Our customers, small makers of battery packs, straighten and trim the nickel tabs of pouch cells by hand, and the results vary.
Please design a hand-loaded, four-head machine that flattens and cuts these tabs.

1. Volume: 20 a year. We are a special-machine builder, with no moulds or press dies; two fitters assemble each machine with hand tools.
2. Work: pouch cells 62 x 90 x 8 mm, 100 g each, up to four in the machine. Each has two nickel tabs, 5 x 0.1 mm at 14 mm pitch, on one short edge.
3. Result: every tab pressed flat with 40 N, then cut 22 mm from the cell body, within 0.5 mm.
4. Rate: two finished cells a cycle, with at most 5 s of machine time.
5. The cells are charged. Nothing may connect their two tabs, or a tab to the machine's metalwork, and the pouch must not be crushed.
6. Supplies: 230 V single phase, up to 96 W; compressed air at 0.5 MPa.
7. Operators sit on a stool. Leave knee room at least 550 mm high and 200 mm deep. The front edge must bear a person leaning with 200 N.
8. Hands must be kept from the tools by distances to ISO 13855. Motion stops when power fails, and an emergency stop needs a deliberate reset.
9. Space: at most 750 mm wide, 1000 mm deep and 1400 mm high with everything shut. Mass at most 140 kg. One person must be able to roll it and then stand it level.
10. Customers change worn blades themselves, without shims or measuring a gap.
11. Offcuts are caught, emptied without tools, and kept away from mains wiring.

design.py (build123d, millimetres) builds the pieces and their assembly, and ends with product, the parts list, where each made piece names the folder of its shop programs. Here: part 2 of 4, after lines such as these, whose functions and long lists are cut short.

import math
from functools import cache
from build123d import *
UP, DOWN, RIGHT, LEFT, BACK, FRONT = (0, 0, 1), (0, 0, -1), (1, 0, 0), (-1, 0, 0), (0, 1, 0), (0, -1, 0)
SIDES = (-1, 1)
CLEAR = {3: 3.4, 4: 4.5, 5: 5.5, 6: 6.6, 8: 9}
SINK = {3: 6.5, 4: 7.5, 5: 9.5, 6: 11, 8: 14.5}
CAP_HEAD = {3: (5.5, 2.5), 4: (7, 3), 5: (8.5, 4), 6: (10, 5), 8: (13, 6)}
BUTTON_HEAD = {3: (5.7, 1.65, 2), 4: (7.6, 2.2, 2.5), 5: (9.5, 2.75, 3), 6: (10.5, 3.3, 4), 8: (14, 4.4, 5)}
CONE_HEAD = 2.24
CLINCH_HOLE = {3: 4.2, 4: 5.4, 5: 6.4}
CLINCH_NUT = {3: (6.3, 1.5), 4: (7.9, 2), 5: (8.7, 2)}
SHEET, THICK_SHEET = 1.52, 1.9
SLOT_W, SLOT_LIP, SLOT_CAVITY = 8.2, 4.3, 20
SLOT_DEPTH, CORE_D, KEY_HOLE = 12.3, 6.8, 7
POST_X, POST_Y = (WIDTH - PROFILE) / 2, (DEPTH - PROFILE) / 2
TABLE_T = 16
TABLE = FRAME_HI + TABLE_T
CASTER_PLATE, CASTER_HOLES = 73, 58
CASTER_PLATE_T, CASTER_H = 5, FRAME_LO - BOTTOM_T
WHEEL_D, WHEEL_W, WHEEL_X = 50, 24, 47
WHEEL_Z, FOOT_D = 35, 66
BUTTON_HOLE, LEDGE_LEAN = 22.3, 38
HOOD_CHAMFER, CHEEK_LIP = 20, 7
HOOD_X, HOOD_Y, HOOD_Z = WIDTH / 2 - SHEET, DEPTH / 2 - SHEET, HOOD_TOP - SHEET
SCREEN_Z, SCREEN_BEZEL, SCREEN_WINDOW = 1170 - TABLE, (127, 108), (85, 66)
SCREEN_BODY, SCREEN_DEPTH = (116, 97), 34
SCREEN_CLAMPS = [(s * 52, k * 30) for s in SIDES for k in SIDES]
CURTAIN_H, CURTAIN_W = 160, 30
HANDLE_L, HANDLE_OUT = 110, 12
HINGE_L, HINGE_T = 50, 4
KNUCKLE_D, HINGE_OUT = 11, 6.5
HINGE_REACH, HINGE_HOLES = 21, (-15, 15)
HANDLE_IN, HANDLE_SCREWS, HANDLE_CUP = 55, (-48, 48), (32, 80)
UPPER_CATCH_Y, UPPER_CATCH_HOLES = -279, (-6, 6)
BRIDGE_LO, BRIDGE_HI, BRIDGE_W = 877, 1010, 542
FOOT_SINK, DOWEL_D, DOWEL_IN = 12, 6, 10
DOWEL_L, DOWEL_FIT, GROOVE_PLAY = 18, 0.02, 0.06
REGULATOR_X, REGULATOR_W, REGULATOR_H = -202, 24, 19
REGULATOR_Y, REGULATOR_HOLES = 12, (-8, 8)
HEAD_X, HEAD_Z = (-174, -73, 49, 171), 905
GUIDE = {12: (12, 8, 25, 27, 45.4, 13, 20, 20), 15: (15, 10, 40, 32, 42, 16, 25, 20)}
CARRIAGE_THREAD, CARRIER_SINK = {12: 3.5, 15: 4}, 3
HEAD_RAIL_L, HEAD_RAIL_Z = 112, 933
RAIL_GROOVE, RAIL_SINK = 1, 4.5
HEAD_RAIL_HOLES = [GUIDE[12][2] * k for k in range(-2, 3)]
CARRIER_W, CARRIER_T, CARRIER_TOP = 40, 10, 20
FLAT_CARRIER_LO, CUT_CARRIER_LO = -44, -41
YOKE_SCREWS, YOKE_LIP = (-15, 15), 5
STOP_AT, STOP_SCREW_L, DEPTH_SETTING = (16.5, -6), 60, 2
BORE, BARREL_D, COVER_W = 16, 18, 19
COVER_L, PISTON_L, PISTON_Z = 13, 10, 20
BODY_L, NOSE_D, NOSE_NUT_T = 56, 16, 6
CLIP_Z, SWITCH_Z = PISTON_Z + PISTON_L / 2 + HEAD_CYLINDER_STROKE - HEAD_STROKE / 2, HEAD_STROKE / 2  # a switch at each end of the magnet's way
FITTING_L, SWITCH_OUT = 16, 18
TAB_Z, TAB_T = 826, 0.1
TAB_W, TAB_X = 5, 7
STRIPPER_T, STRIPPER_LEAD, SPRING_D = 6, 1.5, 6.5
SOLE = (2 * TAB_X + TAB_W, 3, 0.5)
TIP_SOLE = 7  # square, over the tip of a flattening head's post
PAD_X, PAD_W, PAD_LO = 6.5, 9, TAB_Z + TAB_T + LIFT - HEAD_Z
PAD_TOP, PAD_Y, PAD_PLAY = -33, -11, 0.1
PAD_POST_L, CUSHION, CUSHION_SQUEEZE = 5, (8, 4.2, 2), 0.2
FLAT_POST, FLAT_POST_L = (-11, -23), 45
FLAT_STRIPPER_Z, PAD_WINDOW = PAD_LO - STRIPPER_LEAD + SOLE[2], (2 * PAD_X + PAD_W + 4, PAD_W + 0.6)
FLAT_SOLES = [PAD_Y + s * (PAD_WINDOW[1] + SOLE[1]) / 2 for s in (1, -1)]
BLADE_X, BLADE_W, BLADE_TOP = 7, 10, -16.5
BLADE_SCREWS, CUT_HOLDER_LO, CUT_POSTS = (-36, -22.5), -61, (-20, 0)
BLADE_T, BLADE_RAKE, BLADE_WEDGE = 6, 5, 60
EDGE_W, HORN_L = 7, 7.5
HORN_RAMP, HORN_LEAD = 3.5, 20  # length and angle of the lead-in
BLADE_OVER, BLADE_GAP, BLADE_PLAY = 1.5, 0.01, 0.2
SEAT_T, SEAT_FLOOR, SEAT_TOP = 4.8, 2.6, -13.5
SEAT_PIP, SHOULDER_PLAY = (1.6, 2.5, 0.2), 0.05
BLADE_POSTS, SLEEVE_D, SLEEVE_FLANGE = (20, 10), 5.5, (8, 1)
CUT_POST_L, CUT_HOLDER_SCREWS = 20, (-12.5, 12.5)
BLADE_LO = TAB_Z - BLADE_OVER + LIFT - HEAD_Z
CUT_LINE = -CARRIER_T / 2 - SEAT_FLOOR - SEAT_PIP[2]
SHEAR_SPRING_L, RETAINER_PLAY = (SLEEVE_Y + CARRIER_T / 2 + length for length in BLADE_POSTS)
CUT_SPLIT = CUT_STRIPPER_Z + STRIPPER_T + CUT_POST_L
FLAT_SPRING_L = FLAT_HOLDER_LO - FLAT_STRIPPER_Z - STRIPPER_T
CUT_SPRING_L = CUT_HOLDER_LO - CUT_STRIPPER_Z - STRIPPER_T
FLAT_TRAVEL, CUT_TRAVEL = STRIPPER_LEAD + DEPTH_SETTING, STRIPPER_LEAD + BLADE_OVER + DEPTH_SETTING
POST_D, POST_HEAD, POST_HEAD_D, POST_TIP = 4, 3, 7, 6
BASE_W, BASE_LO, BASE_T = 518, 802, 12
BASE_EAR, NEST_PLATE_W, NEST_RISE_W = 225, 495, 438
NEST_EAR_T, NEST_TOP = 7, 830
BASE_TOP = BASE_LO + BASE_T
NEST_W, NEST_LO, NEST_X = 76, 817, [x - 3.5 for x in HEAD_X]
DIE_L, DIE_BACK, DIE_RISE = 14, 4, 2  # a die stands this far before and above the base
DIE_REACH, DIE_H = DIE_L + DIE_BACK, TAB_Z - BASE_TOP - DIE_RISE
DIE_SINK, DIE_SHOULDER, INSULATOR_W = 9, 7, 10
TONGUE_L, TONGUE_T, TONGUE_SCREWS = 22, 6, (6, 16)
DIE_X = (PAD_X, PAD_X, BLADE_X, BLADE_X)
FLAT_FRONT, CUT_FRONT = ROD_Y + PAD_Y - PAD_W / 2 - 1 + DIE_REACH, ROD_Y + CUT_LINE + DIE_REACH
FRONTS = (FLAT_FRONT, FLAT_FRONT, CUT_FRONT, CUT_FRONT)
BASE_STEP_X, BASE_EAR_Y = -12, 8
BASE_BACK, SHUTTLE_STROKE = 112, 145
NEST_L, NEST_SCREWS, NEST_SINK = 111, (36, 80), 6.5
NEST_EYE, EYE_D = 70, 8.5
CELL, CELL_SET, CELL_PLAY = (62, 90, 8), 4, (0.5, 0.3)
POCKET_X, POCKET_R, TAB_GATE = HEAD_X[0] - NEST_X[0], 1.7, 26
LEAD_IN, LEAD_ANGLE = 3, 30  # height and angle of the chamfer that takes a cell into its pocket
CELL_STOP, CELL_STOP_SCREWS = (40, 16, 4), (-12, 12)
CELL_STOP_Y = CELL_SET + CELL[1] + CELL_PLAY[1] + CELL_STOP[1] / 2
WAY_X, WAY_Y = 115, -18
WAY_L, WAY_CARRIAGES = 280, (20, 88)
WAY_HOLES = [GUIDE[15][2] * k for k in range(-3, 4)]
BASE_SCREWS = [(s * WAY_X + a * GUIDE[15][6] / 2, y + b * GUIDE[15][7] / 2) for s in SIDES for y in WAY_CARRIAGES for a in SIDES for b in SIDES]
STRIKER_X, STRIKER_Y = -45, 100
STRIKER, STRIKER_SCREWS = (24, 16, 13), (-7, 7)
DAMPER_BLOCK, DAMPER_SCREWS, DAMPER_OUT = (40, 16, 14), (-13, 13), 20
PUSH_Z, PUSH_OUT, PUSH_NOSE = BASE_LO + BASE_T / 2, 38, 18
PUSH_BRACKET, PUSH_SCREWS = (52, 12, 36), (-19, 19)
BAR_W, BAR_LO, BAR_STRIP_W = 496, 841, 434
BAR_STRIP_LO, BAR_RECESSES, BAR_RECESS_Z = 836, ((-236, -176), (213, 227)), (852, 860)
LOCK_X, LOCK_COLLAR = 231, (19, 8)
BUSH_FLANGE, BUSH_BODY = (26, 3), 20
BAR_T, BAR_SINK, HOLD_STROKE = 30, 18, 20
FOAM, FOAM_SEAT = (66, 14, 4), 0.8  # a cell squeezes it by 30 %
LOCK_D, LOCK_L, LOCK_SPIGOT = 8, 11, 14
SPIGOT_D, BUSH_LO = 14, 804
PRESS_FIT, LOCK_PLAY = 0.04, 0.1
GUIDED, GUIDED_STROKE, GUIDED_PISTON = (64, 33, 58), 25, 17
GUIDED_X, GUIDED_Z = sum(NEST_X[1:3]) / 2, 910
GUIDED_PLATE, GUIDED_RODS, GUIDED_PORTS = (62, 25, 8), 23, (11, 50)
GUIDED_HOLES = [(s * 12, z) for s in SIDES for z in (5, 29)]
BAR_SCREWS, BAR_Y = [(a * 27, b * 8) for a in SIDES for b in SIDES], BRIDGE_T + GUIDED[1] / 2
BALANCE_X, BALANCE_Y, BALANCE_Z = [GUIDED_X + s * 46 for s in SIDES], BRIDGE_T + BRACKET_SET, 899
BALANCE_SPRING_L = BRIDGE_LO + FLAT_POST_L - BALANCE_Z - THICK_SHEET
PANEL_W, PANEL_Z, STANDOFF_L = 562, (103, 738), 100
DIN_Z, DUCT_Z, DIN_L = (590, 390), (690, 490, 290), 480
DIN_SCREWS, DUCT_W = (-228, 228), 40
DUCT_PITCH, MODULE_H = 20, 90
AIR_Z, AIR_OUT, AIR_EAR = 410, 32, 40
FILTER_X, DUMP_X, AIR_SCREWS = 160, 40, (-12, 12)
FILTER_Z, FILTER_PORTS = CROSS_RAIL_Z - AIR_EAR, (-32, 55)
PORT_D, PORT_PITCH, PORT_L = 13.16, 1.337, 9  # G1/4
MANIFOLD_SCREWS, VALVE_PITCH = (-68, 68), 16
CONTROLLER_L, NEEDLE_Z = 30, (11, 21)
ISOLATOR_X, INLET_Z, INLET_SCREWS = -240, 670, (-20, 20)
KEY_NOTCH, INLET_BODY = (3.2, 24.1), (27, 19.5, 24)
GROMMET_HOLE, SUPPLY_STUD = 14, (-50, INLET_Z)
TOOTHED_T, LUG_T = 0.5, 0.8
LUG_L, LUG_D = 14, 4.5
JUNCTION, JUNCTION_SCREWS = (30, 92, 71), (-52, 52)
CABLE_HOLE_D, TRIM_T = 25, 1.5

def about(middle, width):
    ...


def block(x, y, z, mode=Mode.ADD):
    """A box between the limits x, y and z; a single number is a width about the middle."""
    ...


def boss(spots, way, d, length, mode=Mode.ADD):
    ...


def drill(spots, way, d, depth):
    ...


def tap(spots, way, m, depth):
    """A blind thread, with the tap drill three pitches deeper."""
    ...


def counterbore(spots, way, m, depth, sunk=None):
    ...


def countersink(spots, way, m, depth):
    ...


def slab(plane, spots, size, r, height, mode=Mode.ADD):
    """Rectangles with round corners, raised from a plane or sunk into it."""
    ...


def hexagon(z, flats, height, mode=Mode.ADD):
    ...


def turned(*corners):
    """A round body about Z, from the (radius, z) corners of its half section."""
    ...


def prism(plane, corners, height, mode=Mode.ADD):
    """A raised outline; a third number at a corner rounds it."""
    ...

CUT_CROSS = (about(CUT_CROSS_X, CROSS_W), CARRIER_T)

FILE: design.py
def make_pad():
    length = PAD_TOP - PAD_LO
    with BuildPart() as pad:
        block(PAD_W, PAD_W, (0, length))
        tap([(0, 0, length)], DOWN, 3, POST_TIP + 1.5)
    return pad.part


def make_pad_stripper():
    """Its soles hold the tabs down on the anvils, either side of the pads."""
    (x, y), half = FLAT_POST, PAD_WINDOW[0] / 2 + SOLE[1]
    back, front = FLAT_SOLES[0] + SOLE[1] / 2, FLAT_SOLES[1] - SOLE[1] / 2
    with BuildPart() as stripper:
        prism(Plane.XY, [(-half, back, 2), (-half, y - 4.5, 2), (x + 5, y - 4.5, 2), (x + 5, front, 3.5), (half, front, 2), (half, back, 2)], STRIPPER_T)
        slab(Plane.XY, [(0, PAD_Y)], PAD_WINDOW, 2.5, STRIPPER_T, Mode.SUBTRACT)
        drill([FLAT_POST], UP, 3, STRIPPER_T)
    return stripper.part


def make_stripper_sole():  # a tab beds into it, so that both are gripped though they differ in thickness
    with BuildPart() as sole:
        block(*SOLE[:2], (-SOLE[2], 0))
    return sole.part


def make_tip_sole():  # it parts a long raw tab from the steel tip of the stripper's post
    with BuildPart() as sole:
        block(TIP_SOLE, TIP_SOLE, (-SOLE[2], 0))
    return sole.part


def make_cutting_block():
    height = CUT_CARRIER_LO - CUT_SPLIT
    with BuildPart() as cross:
        block(*CUT_CROSS, (0, height))
        drill([(x, 0, 0) for x in CUT_HOLDER_SCREWS], UP, CLEAR[3], height)
        drill([(x, 0, 0) for x in CUT_POSTS], UP, SINK[4], POST_HEAD + CUT_TRAVEL)
    return cross.part


def make_post_guide():
    low = CUT_HOLDER_LO - CUT_SPLIT
    with BuildPart() as guide:
        block(*CUT_CROSS, (low, 0))
        counterbore([(x, 0, low) for x in CUT_HOLDER_SCREWS], UP, 3, -low)
        drill([(x, 0, 0) for x in CUT_POSTS], DOWN, POST_D, -low)
    return guide.part


def make_blade_stripper():
    """Its soles clamp the tabs on the lower blades, just behind the cut; the rear one also covers the tip of the post between the two poles."""
    with BuildPart() as stripper:
        block((CUT_POSTS[0] - 5, TAB_X + TAB_W / 2), (CUT_LINE + 1, CARRIER_T / 2), (0, STRIPPER_T))
        drill([(x, 0, 0) for x in CUT_POSTS], UP, 3, STRIPPER_T)
        drill([(CUT_HOLDER_SCREWS[0], 0, 0)], UP, SINK[3], STRIPPER_T)  # lets the guide's screw through
    return stripper.part


def make_blade_seat():
    """It insulates the blades. Each has a groove, whose end takes the cut and whose floor stops the lifted blade, and a pip to rock on. Its y is the head's z."""
    (pip_w, pip_l, pip_h), width, end, low = SEAT_PIP, BLADE_W + BLADE_PLAY, BLADE_TOP + SHOULDER_PLAY, CUT_CARRIER_LO - 5
    with BuildPart() as seat:
        block(2 * BLADE_X + BLADE_W + 4, (CUT_CARRIER_LO, SEAT_TOP), (0, SEAT_T))
        grooves = [(s * BLADE_X, (low + end) / 2) for s in SIDES]
        slab(Plane.XY.offset(SEAT_FLOOR + pip_h), grooves, (width, end - low), 1.7, SEAT_T, Mode.SUBTRACT)
        for x, middle in grooves:
            slab(Plane.XY.offset(SEAT_FLOOR), [(x + s * (width + pip_w) / 4, middle) for s in SIDES], ((width - pip_w) / 2, end - low), 1.7, pip_h, Mode.SUBTRACT)
            block(about(x, pip_w + 1), (low, end - pip_l), (SEAT_FLOOR, SEAT_T), Mode.SUBTRACT)
        drill([(s * BLADE_X, y, 0) for s in SIDES for y in BLADE_SCREWS], UP, POST_D + 0.1, SEAT_T)
    return seat.part


BLADE_EDGE = [(-EDGE_W / 2, 0), (EDGE_W / 2, EDGE_W * math.tan(math.radians(BLADE_RAKE)))]
HORN_RISE = HORN_RAMP * math.tan(math.radians(HORN_LEAD))


def blade_blank():
    """The blade before its bevel and lead-ins are ground; the face that shears lies on z = 0."""
    length, half, (low, high) = BLADE_TOP - BLADE_LO, BLADE_W / 2, BLADE_EDGE
    with BuildPart() as blank:
        prism(Plane.XY, [(-half, -HORN_L), (low[0], -HORN_L), (*low, 1), (*high, 1), (high[0], -HORN_L), (half, -HORN_L), (half, length, 2), (-half, length, 2)], BLADE_T)
        drill([(0, z - BLADE_LO, 0) for z in BLADE_SCREWS], UP, SLEEVE_D + 0.1, BLADE_T)
    return blank.part


def make_blade():
    """Its raked edge lies between two blunt horns, which guide it on the lower blade and keep fingers and pouches off it."""
    along = Vector(BLADE_EDGE[1]) - Vector(BLADE_EDGE[0])
    blank, run = blade_blank(), BLADE_T / math.tan(math.radians(BLADE_WEDGE))
    with BuildPart() as blade:
        add(blank)
        prism(Plane.XY, [(-EDGE_W / 2, -HORN_L), (EDGE_W / 2, -HORN_L), *BLADE_EDGE[::-1]], BLADE_T, Mode.SUBTRACT)  # the wheel squares the mill's corners
        prism(Plane(Vector(BLADE_EDGE[0]), x_dir=Vector(UP).cross(along), z_dir=along), [(0, 0), (run, BLADE_T), (0, BLADE_T)], along.length, Mode.SUBTRACT)
        prism(Plane.YZ.offset(-BLADE_W / 2), [(-HORN_L, 0), (HORN_RAMP - HORN_L, 0), (-HORN_L, HORN_RISE)], BLADE_W, Mode.SUBTRACT)
    return blade.part


def spring(length, wire, d=SPRING_D):
    boss([(0, 0, 0)], UP, d, length)
    drill([(0, 0, 0)], UP, d - 2 * wire, length)


PAD_SPRING_WIRE, BLADE_SPRING_WIRE, SHEAR_SPRING_WIRE = 0.6, 0.5, 1


def make_pad_spring():
    with BuildPart() as coil:
        spring(FLAT_SPRING_L, PAD_SPRING_WIRE)
    return coil.part


def make_blade_spring():
    with BuildPart() as coil:
        spring(CUT_SPRING_L, BLADE_SPRING_WIRE)
    return coil.part


def make_balance_spring():  # 0.2 N/mm, 76 long when free
    with BuildPart() as coil:
        spring(BALANCE_SPRING_L, PAD_SPRING_WIRE, POST_HEAD_D)
    return coil.part


def make_shear_spring():
    with BuildPart() as coil:
        spring(SHEAR_SPRING_L, SHEAR_SPRING_WIRE, POST_HEAD_D)
    return coil.part


# Hold-down

def make_hold_down_bar():
    """Foam pads under it hold the four cells, and a pin at each end locks the shuttle."""
    strip, (z0, z1) = BAR_STRIP_LO - BAR_LO, BAR_RECESS_Z
    with BuildPart() as bar:
        block(BAR_W, BAR_T, (0, BRIDGE_LO - BAR_LO))
        block(BAR_STRIP_W, (1 - BAR_T / 2, BAR_T / 2), (strip, 0))
        for x0, x1 in BAR_RECESSES:
            slab(Plane.XZ.offset(BAR_T / 2), [((x0 + x1) / 2, (z0 + z1) / 2 - BAR_LO)], (x1 - x0, z1 - z0), 2.5, -3, Mode.SUBTRACT)
        slab(Plane.XY.offset(strip), [(x, 0) for x in NEST_X], (FOAM[0] + 0.6, FOAM[1] + 0.6), 3.3, FOAM_SEAT, Mode.SUBTRACT)
        counterbore([(GUIDED_X + x, y, strip) for x, y in BAR_SCREWS], UP, 5, BRIDGE_LO - BAR_STRIP_LO, BAR_SINK)
        drill([(s * LOCK_X, 0, 0) for s in SIDES], UP, SPIGOT_D, LOCK_SPIGOT + 2)
        tap([(x, BALANCE_Y - BAR_Y, BRIDGE_LO - BAR_LO) for x in BALANCE_X], DOWN, 3, 7)
    return bar.part


def make_foam_pad():
    with BuildPart() as pad:
        with BuildSketch():
            RectangleRounded(*FOAM[:2], 3.5)
        extrude(amount=-FOAM[2])
    return pad.part


def make_lock_pin():
    """Its taper draws the shuttle home from 1 mm off, and its ground shank holds it within 0.05; its collar on the bush ends the hold-down's stroke."""
    spigot, pin, collar, low = (SPIGOT_D + PRESS_FIT) / 2, (LOCK_D - LOCK_PLAY) / 2, LOCK_COLLAR[0] / 2, -LOCK_COLLAR[1]
    with BuildPart() as lock:
        turned((0, low - LOCK_L), (pin - 1, low - LOCK_L), (pin, low - LOCK_L + 3), (pin, low), (collar, low), (collar, 0), (spigot, 0), (spigot, LOCK_SPIGOT - 1), (spigot - 0.5, LOCK_SPIGOT), (0, LOCK_SPIGOT))
    return lock.part


BUSH_H = BAR_LO - LOCK_COLLAR[1] - BASE_TOP


def make_lock_bush():
    bore, spigot, body, flange, low = LOCK_D / 2, (SPIGOT_D + PRESS_FIT) / 2, BUSH_BODY / 2, BUSH_FLANGE[0] / 2, BUSH_LO - BASE_TOP
    with BuildPart() as bush:
        turned((bore, low), (spigot - 0.5, low), (spigot, low + 1), (spigot, 0), (body, 0), (body, BUSH_H - BUSH_FLANGE[1]), (flange, BUSH_H - BUSH_FLANGE[1]), (flange, BUSH_H), (bore + 0.8, BUSH_H), (bore, BUSH_H - 0.8))
    return bush.part


# Shuttle

NEST_BOLTS = [(x, y + k) for x, y in zip(NEST_X, FRONTS) for k in NEST_SCREWS]
NEST_EYES = [(x, y + NEST_EYE) for x, y in zip(NEST_X, FRONTS)]
BASE_DATUMS = [(WAY_X - (GUIDE[15][3] + DOWEL_D) / 2, y) for y in WAY_CARRIAGES]  # pins that bear on the right carriages
DIES = [(x + s * half, y) for x, half, y in zip(HEAD_X, DIE_X, FRONTS) for s in SIDES]


def make_fixture_base():
    """It rides on four carriages; the dies hang from pockets in its front edge, so that offcuts fall free."""
    half, r = BASE_W / 2, 5
    with BuildPart() as base:
        prism(Plane.XY, [
            (-half, BASE_BACK, r), (-half, BASE_EAR_Y, r), (-BASE_EAR, BASE_EAR_Y, r), (-BASE_EAR, FLAT_FRONT, r), (BASE_STEP_X, FLAT_FRONT, 3),
            (BASE_STEP_X, CUT_FRONT, r), (BASE_EAR, CUT_FRONT, r), (BASE_EAR, BASE_EAR_Y, r), (half, BASE_EAR_Y, r), (half, BASE_BACK, r),
        ], BASE_T)
        slab(Plane.XY.offset(BASE_T), DIES, (INSULATOR_W + GROOVE_PLAY, 2 * (TONGUE_L + 3.5)), 3.5, -TONGUE_T, Mode.SUBTRACT)
        drill(BASE_DATUMS, UP, DOWEL_D - DOWEL_FIT, BASE_T)
        drill([(x, y + k, 0) for x, y in DIES for k in TONGUE_SCREWS], UP, 3, BASE_T)
        counterbore([(x, y, BASE_T) for x, y in BASE_SCREWS], DOWN, 3, BASE_T)
        counterbore([(STRIKER_X + x, STRIKER_Y, BASE_T) for x in STRIKER_SCREWS], DOWN, 4, BASE_T)
        drill(NEST_BOLTS, UP, 4, BASE_T)
        drill(NEST_EYES, UP, EYE_D, BASE_T)
        drill([(s * LOCK_X, BAR_Y, 0) for s in SIDES], UP, SPIGOT_D, BASE_T)
        tap([(x, BASE_BACK, BASE_T / 2) for x in YOKE_SCREWS], FRONT, 4, 8)
    return base.part


def make_nest_plate():
    half, back, height, r = NEST_PLATE_W / 2, BASE_BACK - 4, NEST_TOP - BASE_TOP, 5
    ear, rise = BASE_EAR_Y + 4, NEST_RISE_W / 2
    with BuildPart() as plate:
        prism(Plane.XY, [
            (-half, back, r), (-half, ear, r), (-BASE_EAR, ear, r), (-BASE_EAR, FLAT_FRONT, r), (BASE_STEP_X, FLAT_FRONT, 3),
            (BASE_STEP_X, CUT_FRONT, r), (BASE_EAR, CUT_FRONT, r), (BASE_EAR, ear, r), (half, ear, r), (half, back, r),
        ], height)
        for s in SIDES:
            block((s * rise, s * half), 3 * back, (NEST_EAR_T, height), Mode.SUBTRACT)
        for x in NEST_X:
            block(about(x, NEST_W), 3 * back, (NEST_LO - BASE_TOP, height), Mode.SUBTRACT)
        drill(NEST_BOLTS, UP, CLEAR[4], height)
        drill(NEST_EYES, UP, EYE_D, height)
        slab(Plane.XY, zip(HEAD_X, FRONTS), (2 * BLADE_X + INSULATOR_W + 2, 2 * (TONGUE_L + r)), r, height, Mode.SUBTRACT)  # the dies lift out once their nest is off
        drill([(s * LOCK_X, BAR_Y, 0) for s in SIDES], UP, BUSH_FLANGE[0] + 1, height)  # it lifts off over the bushes
    return plate.part


POCKET, LEAD_W = (CELL[0] + CELL_PLAY[0], 2 * NEST_L), LEAD_IN * math.tan(math.radians(LEAD_ANGLE))


def nest_blank():
    """The pocket is centred on the tools. Its front shoulders, either side of the tabs, set their trimmed length."""
    floor, height = TAB_Z - NEST_LO, NEST_TOP - NEST_LO
    with BuildPart() as blank:
        block(NEST_W - 0.3, (0, NEST_L), (0, height))
        slab(Plane.XY.offset(floor), [(POCKET_X, CELL_SET + NEST_L)], POCKET, POCKET_R, height, Mode.SUBTRACT)
        block(about(POCKET_X, TAB_GATE), (0, NEST_L), (floor, height), Mode.SUBTRACT)
        counterbore([(0, y, floor) for y in NEST_SCREWS], DOWN, 4, floor, NEST_SINK)  # the heads stay well clear of the cell
        drill([(0, NEST_EYE, 0)], UP, EYE_D, floor)
        drill([(POCKET_X + x, CELL_STOP_Y, 0) for x in CELL_STOP_SCREWS], UP, 4, floor)
    return blank.part


def make_nest():
    blank = nest_blank()
    with BuildPart() as nest:
        add(blank)
        with BuildSketch(Plane.XY.offset(NEST_TOP - NEST_LO - LEAD_IN)):
            with Locations((POCKET_X, CELL_SET + NEST_L)):
                RectangleRounded(*POCKET, POCKET_R)
        extrude(amount=LEAD_IN, taper=-LEAD_ANGLE, mode=Mode.SUBTRACT)
    return nest.part


def cell_stop_blank():
    with BuildPart() as blank:
        with BuildSketch():
            RectangleRounded(*CELL_STOP[:2], 2)
            with Locations(*[(x, 1) for x in CELL_STOP_SCREWS]):
                SlotOverall(8, CLEAR[4], rotation=90, mode=Mode.SUBTRACT)
        extrude(amount=CELL_STOP[2])
    return blank.part


def make_cell_stop():  # it keeps the cell at the nest's shoulders, and its slots suit it to the cell's length
    (w, d, h), blank = CELL_STOP, cell_stop_blank()
    with BuildPart() as stop:
        add(blank)
        prism(Plane.YZ.offset(-w / 2), [(-d / 2, h - LEAD_IN), (LEAD_W - d / 2, h), (-d / 2, h)], w, Mode.SUBTRACT)
    return stop.part


def make_die_insulator():
    """Each anvil and lower blade has its own, so that no tool joins the two tabs of a live cell. Its heel bears on the base's edge; its shoulder keys the die and parts it from the base."""
    top = DIE_RISE + DIE_SHOULDER
    with BuildPart() as insulator:
        prism(Plane.YZ.offset(-INSULATOR_W / 2), [
            (-DIE_REACH, DIE_RISE), (-DIE_REACH, -BASE_T), (0, -BASE_T), (0, -TONGUE_T), (TONGUE_L, -TONGUE_T),
            (TONGUE_L, DIE_RISE), (0, DIE_RISE), (0, top), (-DIE_BACK, top), (-DIE_BACK, DIE_RISE),
        ], INSULATOR_W)
        counterbore([(0, -DIE_BACK - DIE_L / 2, -BASE_T)], UP, 3, BASE_T + DIE_RISE, DIE_SINK)
        counterbore([(0, y, DIE_RISE) for y in TONGUE_SCREWS], DOWN, 3, TONGUE_T + DIE_RISE)
    return insulator.part


def make_anvil():
    with BuildPart() as anvil:
        with BuildSketch():
            RectangleRounded(PAD_W, DIE_L, 1, align=(Align.CENTER, Align.MAX))
        extrude(amount=DIE_H)
        tap([(0, -DIE_L / 2, 0)], UP, 3, 6)
    return anvil.part


def lower_blade_blank():
    with BuildPart() as blank:
        block(BLADE_W, (-DIE_L, 0), (0, DIE_H))
        tap([(0, -DIE_L / 2, 0)], UP, 3, 6)
    return blank.part


def make_lower_blade():
    """The upper blade's horns ride on two lands. The edge between them is ground back by the clearance, a tenth of the tab's thickness."""
    blank = lower_blade_blank()
    with BuildPart() as blade:
        add(blank)
        block(EDGE_W, (-DIE_L, BLADE_GAP - DIE_L), (0, DIE_H), Mode.SUBTRACT)
    return blade.part


def make_striker():
    with BuildPart() as striker:
        block(*STRIKER[:2], (-STRIKER[2], 0))
        drill([(x, 0, 0) for x in STRIKER_SCREWS], DOWN, 4, STRIKER[2])
    return striker.part


def make_damper_block():
    w, d, h = DAMPER_BLOCK
    with BuildPart() as holder:
        block(w, d, (0, h))
        drill([(0, -d / 2, h / 2)], BACK, 8, d)  # M8 x 1
        counterbore([(x, 0, h) for x in DAMPER_SCREWS], DOWN, 4, h)
    return holder.part


def make_cylinder_bracket():
    w, d, h = PUSH_BRACKET
    with BuildPart() as bracket:
        block(w, d, (0, h))
        drill([(0, -d / 2, PUSH_Z - TABLE)], BACK, NOSE_D + 0.5, d)
        drill([(x, 0, 0) for x in PUSH_SCREWS], UP, CLEAR[5], h)
    return bracket.part


# Bought: fasteners

def shank(m, length):
    return [(m / 2, 0.1 * m - length), (0.4 * m, -length), (0, -length)]


@cache
def make_cap_screw(m, length):
    d, key = CAP_HEAD[m]
    with BuildPart() as screw:
        turned((0, m), (0.45 * d, m), (d / 2, 0.9 * m), (d / 2, 0), (m / 2, 0), *shank(m, length))
        hexagon(0.45 * m, key, m, Mode.SUBTRACT)
    return screw.part


@cache
def make_button_screw(m, length):
    d, h, key = BUTTON_HEAD[m]
    with BuildPart() as screw:
        with BuildSketch(Plane.XZ):
            with BuildLine():
                Polyline((d / 2, 0.15 * h), (d / 2, 0), (m / 2, 0), *shank(m, length), (0, h), (0.62 * key, h))
                RadiusArc((0.62 * key, h), (d / 2, 0.15 * h), 0.55 * d)
            make_face()
        revolve(axis=Axis.Z)
        hexagon(0.35 * h, key, h, Mode.SUBTRACT)
    return screw.part


@cache
def make_countersunk_screw(m, length):
    with BuildPart() as screw:
        turned((0, 0), (CONE_HEAD * m / 2, 0), (m / 2, (1 - CONE_HEAD) * m / 2), *shank(m, length))
        hexagon(0, BUTTON_HEAD[m][2], -0.4 * m, Mode.SUBTRACT)
    return screw.part


@cache
def make_shoulder_screw(length):
    r = (POST_D - 0.05) / 2
    with BuildPart() as screw:
        turned((0, POST_HEAD), (POST_HEAD_D / 2, POST_HEAD), (POST_HEAD_D / 2, 0), (r, 0), (r, -length), (1.5, -length), *shank(3, length + POST_TIP))
        hexagon(POST_HEAD, 2.5, -2, Mode.SUBTRACT)
    return screw.part


def make_depth_screw():
    with BuildPart() as screw:
        turned((0, 0), (2, 0), *shank(4, STOP_SCREW_L))
        hexagon(0, 2, -2.5, Mode.SUBTRACT)
    return screw.part


@cache
def make_nut(m, flats, height):
    with BuildPart() as nut:
        hexagon(0, flats, height)
        drill([(0, 0, 0)], UP, m, height)
    return nut.part


def make_dome_nut():
    with BuildPart() as nut:
        hexagon(0, 7, 3.2)
        boss([(0, 0, 0)], UP, 6.6, 8)
        fillet(nut.edges().sort_by(Axis.Z)[-1], 3.1)
        drill([(0, 0, 0)], UP, 4, 5.5)
    return nut.part


@cache
def make_clinch_nut(m):
    d, h = CLINCH_NUT[m]
    with BuildPart() as nut:
        turned((m / 2, -0.9), (CLINCH_HOLE[m] / 2, -0.9), (CLINCH_HOLE[m] / 2, 0), (d / 2, 0), (d / 2, h), (m / 2, h))
    return nut.part


def make_stud():
    with BuildPart() as stud:
        turned((0, 0), (2, 0), (2, 7.5), (1.5, 8), (0, 8))
    return stud.part


@cache
def make_dowel(d, length):
    with BuildPart() as dowel:
        boss([(0, 0, 0)], UP, d, length)
        chamfer(dowel.edges().filter_by(GeomType.CIRCLE), 0.1 * d)
    return dowel.part


@cache
def make_slot_nut(m):
    """For an 8 mm slot that runs along x in the face z = 0. Its sprung ball bears on the slot's floor, and keeps it where it is put."""
    with BuildPart() as nut:
        block(14, 16, (-SLOT_LIP - 4, -SLOT_LIP))
        block(14, SLOT_W - 0.3, (1 - SLOT_DEPTH, 3 - SLOT_LIP))
        with Locations((5, 0, 1.5 - SLOT_DEPTH)):
            Sphere(1.5)
        drill([(0, 0, 0)], DOWN, m, SLOT_DEPTH)
    return nut.part


def make_standoff():
    with BuildPart() as standoff:
        hexagon(0, 13, STANDOFF_L)
        boss([(0, 0, 0)], DOWN, 6, 9)
        drill([(0, 0, STANDOFF_L)], DOWN, 6, 14)
    return standoff.part


def make_toothed_washer():
    with BuildPart() as washer:
        with BuildSketch():
            Circle(4)
            Circle(4.3 / 2, mode=Mode.SUBTRACT)
            with PolarLocations(4, 8):
                Rectangle(2, 1.2, mode=Mode.SUBTRACT)
        extrude(amount=TOOTHED_T)
    return washer.part


def make_earth_lug():
    with BuildPart() as lug:
        boss([(0, 0, 0)], UP, 8, LUG_T)
        block((0, LUG_L / 2 + 1), LUG_D - 1, (0, LUG_T))
        boss([(LUG_L, 0, LUG_D / 2 + 0.1)], LEFT, LUG_D, LUG_L / 2)
        drill([(LUG_L, 0, LUG_D / 2 + 0.1)], LEFT, 3.2, 4)
        drill([(0, 0, 0)], UP, 4.3, LUG_T)
    return lug.part


def make_insulating_bush():
    """It parts a blade from its screw and spring, and carries only the spring's force."""
    (flange, t), bore = SLEEVE_FLANGE, POST_D + 0.5
    with BuildPart() as bush:
        turned((bore / 2, t), (flange / 2, t), (flange / 2, 0), (SLEEVE_D / 2, 0), (SLEEVE_D / 2, 0.2 - BLADE_T), (bore / 2, 0.2 - BLADE_T))
    return bush.part


def make_pad_cushion():  # 40 N squeeze it by 0.3
    d, bore, t = CUSHION
    with BuildPart() as cushion:
        turned((bore / 2, 0), (d / 2, 0), (d / 2, t), (bore / 2, t))
    return cushion.part


# Bought: casters and door hardware

def wheel_room():
    block((WHEEL_X - WHEEL_D / 2 - 1, WHEEL_X + WHEEL_D), WHEEL_W + 1, (0, WHEEL_Z + WHEEL_D / 2 + 1), Mode.SUBTRACT)


def make_caster_body():
    under = CASTER_H - CASTER_PLATE_T
    with BuildPart() as caster:
        slab(Plane.XY.offset(under), [(0, 0)], (CASTER_PLATE, CASTER_PLATE), 5, CASTER_PLATE_T)
        countersink([(a * CASTER_HOLES / 2, b * CASTER_HOLES / 2, under) for a in SIDES for b in SIDES], UP, 6, CASTER_PLATE_T)
        boss([(0, 0, 73)], UP, 66, under - 73)  # swivel bearing
        boss([(0, 0, 30.5)], UP, 71, 30.5)  # skirt round the foot
        block((-37, -30.5), 14, (58, 75))
        prism(Plane.XZ.offset(-18), [(26, 58), (26, 86), (58, 67, 14), (64, 58), (64, 50), (26, 50)], 36)
        prism(Plane.XZ.offset(-20), [(30, 56), (64, 56), (66, 49), (66, 26, 17), (35, 26, 8), (30, 40)], 40)
        turned((0, 63.5), (22, 63.5), (26, 65), (26, 67), (23, 67), (23, 69), (26, 69), (26, 71), (23, 71), (23, 73), (0, 73))  # thumb wheel that lowers the foot
        drill([(0, 0, 0)], UP, FOOT_D + 0.6, 45)
        drill([(0, 0, 0)], UP, 12.1, 84)
        wheel_room()
        boss([(WHEEL_X, -20, WHEEL_Z)], BACK, 13, 40)  # hollow axle
        drill([(WHEEL_X, -20, WHEEL_Z)], BACK, 10, 40)
    return caster.part


def make_caster_wheel():
    r, w = WHEEL_D / 2, WHEEL_W / 2
    with BuildPart() as wheel:
        half = [(6.55, w), (10, w), (10, w - 2), (r - 5, w - 2), (r - 5, w), (r - 1.5, w), (r, w - 1.5)]
        turned(*half, *[(u, -v) for u, v in half[::-1]])
    return wheel.part


def make_caster_foot():
    with BuildPart() as foot:
        turned((0, 0), (29.5, 0), (FOOT_D / 2, 12), (FOOT_D / 2, 40), (6, 40), (6, 84), (0, 84))
        wheel_room()
    return foot.part


def hinge_leaf(side):
    """Side 1 lies on the frame and holds the pin, side -1 on the door; x = 0 is the face that it is screwed to."""
    step = HINGE_L / 4
    block((0, HINGE_T), (side * 6, side * (HINGE_REACH + 9)), HINGE_L)
    for k in (0, 2):
        low = -HINGE_L / 2 + step * (k + (side < 0)) + 0.1
        boss([(HINGE_OUT, 0, low)], UP, KNUCKLE_D, step - 0.2)
        block((0, HINGE_T), (0, side * 6), (low, low + step - 0.2))
    countersink([(HINGE_T, side * HINGE_REACH, z) for z in HINGE_HOLES], LEFT, 5, HINGE_T)


def make_frame_leaf():
    with BuildPart() as leaf:
        hinge_leaf(1)
        boss([(HINGE_OUT, 0, -HINGE_L / 2)], UP, 5, HINGE_L)
        for s in SIDES:
            boss([(HINGE_OUT, 0, s * HINGE_L / 2)], (0, 0, s), 7, 2)
    return leaf.part


def make_door_leaf():
    with BuildPart() as leaf:
        hinge_leaf(-1)
        drill([(HINGE_OUT, 0, -HINGE_L / 2)], UP, 5.08, HINGE_L)
    return leaf.part


def make_handle():
    """A recessed pull; z = 0 is the door's face, and the cup goes through it."""
    with BuildPart() as handle:
        slab(Plane.XY, [(0, 0)], (44, HANDLE_L), 4, -5)
        slab(Plane.XY, [(0, 0)], HANDLE_CUP, 4, CHEEK_LIP)
        slab(Plane.XY.offset(CHEEK_LIP - 1.5), [(0, 0)], [v - 4 for v in HANDLE_CUP], 2, -HANDLE_OUT, Mode.SUBTRACT)
        slab(Plane.XY.offset(-5), [(-11, 0)], (22, HANDLE_L), 4, 5 - HANDLE_OUT)
        drill([(0, y, 0) for y in HANDLE_SCREWS], DOWN, 4, 4.8)
        boss([(0, y, -4.8) for y in HANDLE_SCREWS], DOWN, 9, 2)
        drill([(0, y, 0) for y in HANDLE_SCREWS], DOWN, 4, 5.8)
    return handle.part


def make_lower_catch():
    """It stands on the post's rear slot; the door lies at +x."""
    with BuildPart() as catch:
        block((-26, HOOD_X - POST_X), 14, (6, 18))
        block((-10, 5), 14, (0, 6))
        drill([(0, 0, 0)], UP, CLEAR[5], 18)
    return catch.part

def make_upper_catch():
    """It lies on the cheek's inside, z = 0, and reaches round the door's edge toward +x."""
    with BuildPart() as catch:
        block((-11, 36), 14, (7, 14.5))
        block((-11, 11), 14, (0, 7))
        block((24, 36), 14, (0, 7))
        drill([(x, 0, 0) for x in UPPER_CATCH_HOLES], UP, CLEAR[4], 14.5)
    return catch.part


# Bought: guides and pneumatics

def rail_section(size, play):
    w, h = GUIDE[size][0] / 2 + play, GUIDE[size][1] + play
    half = [(w, 0), (w, h - 4 - 2 * play), (w - 1, h - 3 - 2 * play), (w - 1, h - 2 - 2 * play), (w, h - 1 - 2 * play), (w, h)]
    return [*half, *[(-u, v) for u, v in half[::-1]]]


def ball_rail(size, length, holes):
    prism(Plane.YZ.offset(-length / 2), rail_section(size, 0), length)
    counterbore([(x, 0, GUIDE[size][1]) for x in holes], DOWN, 3, GUIDE[size][1], RAIL_SINK)


def make_head_rail():
    with BuildPart() as rail:
        ball_rail(12, HEAD_RAIL_L, HEAD_RAIL_HOLES)
    return rail.part


def make_shuttle_rail():
    with BuildPart() as rail:
        ball_rail(15, WAY_L, WAY_HOLES)
    return rail.part


@cache
def make_carriage(size):
    _, _, _, w, length, h, across, along = GUIDE[size]
    with BuildPart() as carriage:
        block(length - 13, w, (3, h))
        block(length, w - 0.6, (3.3, h - 0.4))  # ball returns and wipers
        prism(Plane.YZ.offset(-length / 2), rail_section(size, 0.03), length, Mode.SUBTRACT)
        drill([(a * along / 2, b * across / 2, h) for a in SIDES for b in SIDES], DOWN, 3, CARRIAGE_THREAD[size])
    return carriage.part


def cylinder_ports(stroke):
    return COVER_L / 2, BODY_L + stroke - COVER_L / 2


@cache
def make_cylinder(stroke, nose):
    """Its rod leaves toward -z, and its ports face +y."""
    length = BODY_L + stroke
    with BuildPart() as cylinder:
        boss([(0, 0, 0)], UP, BARREL_D, length)
        for z in (0, length - COVER_L):
            slab(Plane.XY.offset(z), [(0, 0)], (COVER_W, COVER_W), 4, COVER_L)
        with Locations((0, 0, COVER_L + 4), (0, 0, COVER_L + 9), (0, 0, length - COVER_L - 4)):
            Torus(BARREL_D / 2 + 0.3, 0.7, mode=Mode.SUBTRACT)  # rolled onto the covers
        boss([(0, 0, 0)], DOWN, NOSE_D, nose)
        drill([(0, 0, PISTON_Z)], UP, BORE, stroke + PISTON_L)
        drill([(0, 0, -nose)], UP, 6.08, nose + PISTON_Z)
        drill([(0, COVER_W / 2, z) for z in cylinder_ports(stroke)], FRONT, 5, 5)
        drill([(0, -COVER_W / 2, COVER_L / 2)], BACK, 8, 1)  # plugged second port
        drill([(0, -COVER_W / 2, COVER_L / 2)], BACK, 3, 3.5)
    return cylinder.part


@cache
def make_piston_rod(stroke, out):
    """From its tip; it stands out of the cover by out when it is drawn in."""
    length = out + stroke + PISTON_Z
    with BuildPart() as rod:
        turned((0, 0), (2.4, 0), (3, 0.6), (3, length), (BORE / 2 - 0.04, length), (BORE / 2 - 0.04, length + PISTON_L), (0, length + PISTON_L))
    return rod.part


def make_switch_clip():
    with BuildPart() as clip:
        boss([(0, 0, -7)], UP, BARREL_D + 7, 14)
        block(BARREL_D + 7, (-BARREL_D, -4), 14, Mode.SUBTRACT)
        block(10, (BARREL_D / 2 - 1, SWITCH_OUT - 2), 2 * SWITCH_Z + 20)
        drill([(0, 0, -40)], UP, BARREL_D, 80)
        block(BARREL_D, (-BARREL_D, 0), 14, Mode.SUBTRACT)
        block(6, (SWITCH_OUT - 5, SWITCH_OUT), 80, Mode.SUBTRACT)
    return clip.part


def make_reed_switch():
    with BuildPart() as switch:
        block(6, (-5, 0), 18)
        drill([(0, 0, -5)], FRONT, 2, 0.5)  # lamp
    return switch.part


def push_in(length):
    """An M5 stud and its hexagon below, and a collet for a 4 mm hose on top."""
    boss([(0, 0, 0)], DOWN, 5, 3.5)
    hexagon(0, 8, 4)
    boss([(0, 0, 4)], UP, 9, length - 6)
    boss([(0, 0, 4)], UP, 7.5, length - 4)
    drill([(0, 0, length)], DOWN, 4.1, 4)


def make_hose_fitting():
    with BuildPart() as fitting:
        push_in(FITTING_L)
    return fitting.part


def make_speed_controller():
    """Its body swivels on the stud. One needle meters the air in, the other out."""
    with BuildPart() as controller:
        push_in(CONTROLLER_L)
        boss([(0, 0, z) for z in NEEDLE_Z], RIGHT, 7, 9)
        boss([(0, 0, z) for z in NEEDLE_Z], RIGHT, 5, 14)
    return controller.part


def make_guided_cylinder():
    w, d, h = GUIDED
    with BuildPart() as body:
        slab(Plane.XY, [(0, 0)], (w, d), 2, h)
        drill([(0, 0, GUIDED_PISTON + HOLD_STROKE + PISTON_L)], DOWN, BORE, GUIDED_STROKE + PISTON_L)
        drill([(0, 0, 0)], UP, 8.08, GUIDED_PISTON)
        drill([(s * GUIDED_RODS, 0, 0) for s in SIDES], UP, 10.06, h)
        drill([(x, d / 2, z) for x, z in GUIDED_HOLES], FRONT, CLEAR[4], d)
        drill([(0, d / 2, z) for z in GUIDED_PORTS], FRONT, 5, 5)
        block((GUIDED_RODS - 3, GUIDED_RODS + 3), (d / 2 - 5, d / 2), (0, h), Mode.SUBTRACT)  # groove for the switches
    return body.part


def make_guided_slide():
    w, d, t = GUIDED_PLATE
    piston = GUIDED_Z - BRIDGE_LO + GUIDED_PISTON
    with BuildPart() as slide:
        slab(Plane.XY, [(0, 0)], (w, d), 2, t)
        boss([(s * GUIDED_RODS, 0, 0) for s in SIDES], UP, 10, GUIDED_Z - BRIDGE_LO + GUIDED[2] - HOLD_STROKE)
        boss([(0, 0, 0)], UP, 8, piston)
        boss([(0, 0, piston)], UP, BORE - 0.08, PISTON_L)
        drill(BAR_SCREWS, UP, 5, t)
    return slide.part


def make_damper():
    with BuildPart() as damper:
        turned((0, 0), (3.3, 0), (3.3, 4), (4, 4), (4, 39.5), (3.5, 40), (0, 40))
        hexagon(40, 4, -3, Mode.SUBTRACT)
    return damper.part


def make_regulator():
    with BuildPart() as regulator:
        block(REGULATOR_W, 24, (0, REGULATOR_H))
        chamfer(regulator.edges().filter_by(Axis.Z), 1.5)
        counterbore([(x, 0, REGULATOR_H) for x in REGULATOR_HOLES], DOWN, 3, REGULATOR_H)
        drill([(0, 0, REGULATOR_H)], DOWN, 7, 1.5)  # setting screw
        hexagon(REGULATOR_H, 3, -4, Mode.SUBTRACT)
        boss([(s * 5, 12, 9) for s in SIDES], BACK, 8, 5)
        boss([(-REGULATOR_W / 2, 0, REGULATOR_H / 2)], LEFT, 17, 2)  # gauge
        drill([(-REGULATOR_W / 2 - 2, 0, REGULATOR_H / 2)], RIGHT, 15, 0.5)
    return regulator.part


def air_bracket():
    """The plate is y = 0, and the air runs along x, AIR_OUT in front of it."""
    block(40, (-2, 0), (-15, AIR_EAR + 8))
    block(30, (-AIR_OUT, 0), 24)
    drill([(x, 0, AIR_EAR) for x in AIR_SCREWS], FRONT, CLEAR[4], 2)


def make_air_unit():
    outlet, inlet = FILTER_PORTS
    with BuildPart() as unit:
        air_bracket()
        block((-20, inlet), (-AIR_OUT - 20, 20 - AIR_OUT), 40)
        boss([(outlet, -AIR_OUT, 0)], RIGHT, 14, -outlet)
        boss([(0, -AIR_OUT, 0)], DOWN, 36, 95)  # filter bowl and its drain
        boss([(0, -AIR_OUT, 0)], DOWN, 10, 108)
        boss([(0, -AIR_OUT, 0)], UP, 18, 35)
        boss([(0, -AIR_OUT, 48)], UP, 30, 28)  # pressure knob
        boss([(0, -AIR_OUT, 0)], UP, 14, 50)
        boss([(0, -AIR_OUT, 0)], FRONT, 12, 28)
        boss([(0, -AIR_OUT - 26, 0)], FRONT, 40, 16)  # gauge
        boss([(38, -AIR_OUT, 0)], UP, 24, 30)  # lockable shut-off
        block((35, 41), (-AIR_OUT - 18, 18 - AIR_OUT), (30, 42))
        drill([(inlet, -AIR_OUT, 0)], LEFT, PORT_D, PORT_L + 2)
        drill([(inlet, -AIR_OUT, 0)], LEFT, 5, inlet - outlet)
    return unit.part


def make_dump_valve():
    with BuildPart() as valve:
        air_bracket()
        block(40, (-AIR_OUT - 20, 20 - AIR_OUT), 44)
        boss([(-30, -AIR_OUT, 0)], RIGHT, 14, 60)
        boss([(0, -AIR_OUT, 0)], DOWN, 18, 60)  # silencer
        block(14, (-AIR_OUT - 16, 10 - AIR_OUT), (22, 70))  # coil
        block(30, (-AIR_OUT - 45, -AIR_OUT - 20), 30)  # pressure switch
    return valve.part


# Outlets on the manifold's top, in two staggered rows: a pair of M5 ports for each valve, and a push-in pair to and from the flattening regulator
MANIFOLD_PORTS = [(VALVE_PITCH * (k - 3 + s / 4), y) for k in range(7) for s, y in zip(SIDES, (-22, -10))]
VALVE_PORTS, MANIFOLD_TOP = MANIFOLD_PORTS[:-2], 36


def make_manifold():
    with BuildPart() as manifold:
        block(2 * MANIFOLD_SCREWS[1] + 12, (-8, 0), 30)
        block(120, (-32, 0), 60)
        for k in range(6):
            x = VALVE_PITCH * (k - 3)
            block((x - 7.5, x + 7.5), (-42, -32), 56)  # residual pressure release
            block((x - 7.5, x + 7.5), (-64, -42), (-72, 28))  # valve and its two coils
        block((40, 60), (-54, -32), 60)  # multi-pole plug
        boss([(x, y, 30) for x, y in MANIFOLD_PORTS], UP, 9, MANIFOLD_TOP - 30)
        drill([(x, y, MANIFOLD_TOP) for x, y in VALVE_PORTS], DOWN, 5, 5)
        boss([(60, -22, -18)], RIGHT, 14, 14)
        boss([(48, -16, -30)], DOWN, 16, 35)  # silencer
        drill([(x, 0, 0) for x in MANIFOLD_SCREWS], FRONT, CLEAR[4], 8)
    return manifold.part


def make_air_inlet():
    with BuildPart() as inlet:
        hexagon(0, 17, 8)
        turned((0, -PORT_L), (PORT_D / 2, -PORT_L), (PORT_D / 2, 8), (4, 8), (4, 14), (5.5, 15), (5.5, 20), (4, 21), (4, 28), (0, 28))
        drill([(0, 0, 28)], DOWN, 5, 28 + PORT_L)
    return inlet.part


# Bought: electrics

def make_din_rail():
    half = [(13.5, 0), (13.5, 6.5), (17.5, 6.5), (17.5, 7.5), (12.5, 7.5), (12.5, 1)]  # EN 60715, 35 x 7.5
    with BuildPart() as rail:
        prism(Plane.YZ.offset(-DIN_L / 2), [*half, *[(-u, v) for u, v in half[::-1]]], DIN_L)
        drill([(x, 0, 0) for x in DIN_SCREWS], UP, CLEAR[4], 1)
    return rail.part


def make_wiring_duct():
    with BuildPart() as duct:
        block(DIN_L, DUCT_W, (0, DUCT_W))
        block(DIN_L, DUCT_W - 3, (1.5, DUCT_W), Mode.SUBTRACT)
        with Locations((0, 0, 6)):
            with GridLocations(DUCT_PITCH, 1, DIN_L // DUCT_PITCH, 1):
                Box(DUCT_PITCH / 2, DUCT_W, DUCT_W, align=(Align.CENTER, Align.CENTER, Align.MIN), mode=Mode.SUBTRACT)
        drill([(x, 0, 0) for x in DIN_SCREWS], UP, CLEAR[4], 1.5)
    return duct.part


def make_duct_cover():
    with BuildPart() as cover:
        block(DIN_L, DUCT_W + 2.4, (DUCT_W - 4, DUCT_W + 1.2))
        block(DIN_L, DUCT_W, (0, DUCT_W), Mode.SUBTRACT)
    return cover.part


def make_grommet():
    r, rim = GROMMET_HOLE / 2, GROMMET_HOLE / 2 + 1
    with BuildPart() as grommet:
        turned((4.5, -2), (r - 0.5, -2), (rim, -0.5), (rim, 0), (r, 0), (r, THICK_SHEET), (rim, THICK_SHEET), (rim, THICK_SHEET + 2), (4.5, THICK_SHEET + 2))
    return grommet.part


def make_cable_bush():
    r = CABLE_HOLE_D / 2
    with BuildPart() as bush:
        turned((r - 1, 1.5), (r + 2.5, 1.5), (r + 2.5, 0), (r, 0), (r, -TABLE_T), (r + 1, -TABLE_T), (r - 0.5, -TABLE_T - 2), (r - 1.5, -TABLE_T - 2), (r - 1.5, 1))
    return bush.part


def make_edge_trim():
    with BuildPart() as trim:
        block(DIN_L, THICK_SHEET + 2 * TRIM_T, (-8, TRIM_T))
        fillet(trim.edges().filter_by(Axis.X).group_by(Axis.Z)[-1], TRIM_T)
        block(DIN_L, THICK_SHEET, (-8, 0), Mode.SUBTRACT)
    return trim.part


@cache
def make_module(width, depth, ways, height=MODULE_H):
    """A unit that clips on the mounting rail, with a row of screw terminals along each shoulder."""
    shoulder = max(depth - 18, 42)
    with BuildPart() as module:
        block(width, height, (4, shoulder))
        block(width, height - 36, (4, depth))
        block(width, 35.1, (6.45, 7.5), Mode.SUBTRACT)
        block(width, 32, (4, 7.5), Mode.SUBTRACT)
        drill([(width * ((k + 0.5) / ways - 0.5), s * (height / 2 - 9), shoulder) for k in range(ways) for s in SIDES], DOWN, 3.6, 5)
    return module.part


def make_screen():
    """The fascia's outside is z = 0."""
    with BuildPart() as screen:
        block(*SCREEN_BEZEL, (0, 5))
        block(*SCREEN_WINDOW, (0, 5), Mode.SUBTRACT)
        block(*SCREEN_BODY, (-SCREEN_DEPTH, 0))
        drill([(x, y, -SCREEN_DEPTH) for x, y in SCREEN_CLAMPS], UP, 4, 9)
    return screen.part


def make_screen_glass():
    with BuildPart() as glass:
        block(*SCREEN_WINDOW, (0, 2))
    return glass.part


def make_screen_clamp():
    with BuildPart() as clamp:
        block((-5, 10), 12, (0, 2))
        block((8, 10), 12, (SHEET - SCREEN_DEPTH, 0))
        drill([(0, 0, 0)], UP, CLEAR[4], 2)
    return clamp.part


def make_curtain_bar():
    with BuildPart() as bar:
        slab(Plane.XY, [(0, 0)], (CURTAIN_W, CURTAIN_W), 3, CURTAIN_H)
        for z in (10, CURTAIN_H - 11):  # joints of the end caps
            with BuildSketch(Plane.XY.offset(z)):
                Rectangle(2 * CURTAIN_W, 2 * CURTAIN_W)
                RectangleRounded(CURTAIN_W - 1.2, CURTAIN_W - 1.2, 2.4, mode=Mode.SUBTRACT)
            extrude(amount=1, mode=Mode.SUBTRACT)
        block((-CURTAIN_W / 2, 1 - CURTAIN_W / 2), 14, (14, CURTAIN_H - 14), Mode.SUBTRACT)  # window of the beams
        boss([(0, 0, CURTAIN_H)], UP, 12, 14)
        turned((0, 0), (6, 0), (6, -14), (5, -14), (5, -15), (5.9, -15), (5.9, -22), (5, -22), (5, -23), (5.5, -23), (5.5, -30), (4.5, -31), (4.5, -36), (0, -36))
    return bar.part


def make_button_ring():
    with BuildPart() as ring:
        turned((0, -12), (11, -12), (11, 0), (14.5, 0), (14.5, 7), (13.5, 8), (11, 8), (11, 3), (0, 3))
    return ring.part


def make_start_cap():
    with BuildPart() as cap:
        boss([(0, 0, 3)], UP, 21.8, 6)
        fillet(cap.edges().sort_by(Axis.Z)[-1], 1)
    return cap.part


def make_stop_cap():
    with BuildPart() as cap:
        with BuildSketch(Plane.XZ):
            with BuildLine():
                Polyline((2, 19), (2, 18), (0, 18), (0, 3), (10.9, 3), (10.9, 11), (17, 11), (17, 14))
                RadiusArc((17, 14), (2, 19), -32)
            make_face()
        revolve(axis=Axis.Z)
    return cap.part


@cache
def make_contact_block(width, depth):
    with BuildPart() as contacts:
        boss([(0, 0, -SHEET)], DOWN, 27, 12)
        block(width, width - 2, (-depth, -SHEET - 12))
        drill([(0, 0, 0)], DOWN, 22, 13)
    return contacts.part


def make_isolator_knob():
    with BuildPart() as knob:
        slab(Plane.XY, [(0, 0)], (48, 48), 4, 5)
        boss([(0, 0, 5)], UP, 38, 8)
        block(9, 42, (13, 26))
        drill([(-5, 14, 20)], RIGHT, 6, 10)  # for a padlock
        boss([(0, 0, 0)], DOWN, 22, 12)
        block(KEY_NOTCH[0] - 0.2, (0, (BUTTON_HOLE / 2 - KEY_NOTCH[1]) + 0.2), (0.1 - SHEET, 0))  # key
    return knob.part


def make_mains_inlet():
    with BuildPart() as inlet:
        slab(Plane.XY, [(0, 0)], (50, 23), 6, 3)
        slab(Plane.XY, [(0, 0)], INLET_BODY[:2], 2, -INLET_BODY[2])
        slab(Plane.XY.offset(3), [(0, 0)], (24, 16), 3, -17, Mode.SUBTRACT)
        for x, y in ((-7, -2), (0, 2), (7, -2)):
            block((x - 1, x + 1), (y - 2, y + 2), (-14, 0))
        drill([(x, 0, 0) for x in INLET_SCREWS], UP, CLEAR[3], 3)
    return inlet.part


def make_inlet_boot():
    """It is stretched over the inlet's back and its terminals."""
    w, h, depth = INLET_BODY
    with BuildPart() as boot:
        slab(Plane.XY.offset(-SHEET), [(0, 0)], (w + 3, h + 3), 3.5, -depth - 12)
        slab(Plane.XY, [(0, 0)], (w - 0.2, h - 0.2), 2, -depth - 12, Mode.SUBTRACT)
        drill([(0, 0, 0)], DOWN, GROMMET_HOLE, 2 * depth)
    return boot.part


JUNCTION_PORTS = [(14 * (k - 2.5), z) for k in range(6) for z in (22, 60)]  # keyed M8 sockets, IEC 61076-2-104
SOCKET_L, PLUG_L = 7, 24


def make_junction_box():
    w, d, h = JUNCTION
    with BuildPart() as box:
        block(w, d, (0, h))
        block(w, 2 * JUNCTION_SCREWS[1] + 12, (0, 4))
        boss([(w / 2, y, z) for y, z in JUNCTION_PORTS], RIGHT, 8, SOCKET_L)
        drill([(0, y, 0) for y in JUNCTION_SCREWS], UP, CLEAR[4], 4)
    return box.part


def make_sensor_plug():
    with BuildPart() as plug:
        turned((4, 1), (5, 1), (5, 9), (4.2, 9), (4.2, 17), (2.6, PLUG_L), (0, PLUG_L), (0, SOCKET_L), (4, SOCKET_L))
    return plug.part


SENSOR_L = 34


def make_cell_sensor():
    with BuildPart() as sensor:
        boss([(0, 0, 0)], DOWN, 8, SENSOR_L)
        drill([(0, 0, 0)], DOWN, 5, 0.5)  # lens
    return sensor.part


def make_cell():  # its tabs are drawn at their trimmed length
    w, length, t = CELL
    with BuildPart() as cell:
        slab(Plane.XY, [(0, CELL_SET + length / 2)], (w, length), 2, t)
        for s in SIDES:
            block(about(s * TAB_X, TAB_W), (BLADE_GAP - DIE_REACH, CELL_SET), (0, TAB_T))
    return cell.part


# Assembly: the place of each copy, and the order of building.
# Screws of shuttle, heads and hold-down go in with medium threadlocker; depth screws, dampers and couplings have lock nuts.

PLACES = {}


def at(spot, way=UP, x=None):
    return Plane(spot, x_dir=x, z_dir=way).location


def copies(name, *places):
    known = PLACES.setdefault(name, [])
    known += places
    return [f"{name}-{k + 1}" for k in range(len(known) - len(places), len(known))]


def screws(kind, m, length, spots, way, frame=Pos()):
    return copies(f"{kind} screw M{m}x{length}", *[frame * at(spot, way) for spot in spots])


def slot_nuts(m, spots, out, along):
    return copies(f"Slot nut M{m}", *[at(spot, out, along) for spot in spots])


def put(names, way=None, travel=60):
    return {"put": names, "from": list(way), "travel": travel} if way else {"put": names}


def driven(names, travel=30):
    """Steps that bring each copy in along its own axis."""
    ways = {}
    for name in names:
        piece, _, number = name.rpartition("-")
        axis = PLACES[piece][int(number) - 1].z_axis.direction
        ways.setdefault(tuple(round(v, 3) for v in axis), []).append(name)
    return [put(batch, way, travel) for way, batch in ways.items()]


def group(name, steps, way=None, travel=60):
    return [{"group": name, "steps": steps}, put([f"@{name}"], way, travel)]


LUGS = {}


def earth_lugs(face, *names):
    """A toothed washer on bare metal and a ring lug for each wire: their copies, their steps, and where the nut bears."""
    LUGS.update({name: face * Pos(0, 0, TOOTHED_T + LUG_T * k) * Rot(0, 0, 90 * k) for k, name in enumerate(names)})
    stack = copies("Toothed washer", face) + copies("Earth lug", *[LUGS[name] for name in names])
    return stack, [step for name in stack for step in driven([name], 15)], face * Pos(0, 0, TOOTHED_T + LUG_T * len(names))


def earth_stud(frame, *names, t=SHEET):
    """A pressed stud, what is stacked on it, and their steps."""
    stack, steps, top = earth_lugs(frame * Pos(0, 0, t), *names)
    stud, nut = copies("Stud M4x8", frame), copies("Nut M4", top)
    return stud, stack + nut, [put(stud, -frame.z_axis.direction, 15), *steps, *driven(nut, 15)]


JOINS, JOINTS, STOPS, DRIVES, FOLLOWERS, SPRINGS, TOOLS, BODIES = [], [], [], [], [], [], [], {"frame": []}


def join(names, other, how):
    JOINS.extend([name, other[0], how] for name in names)
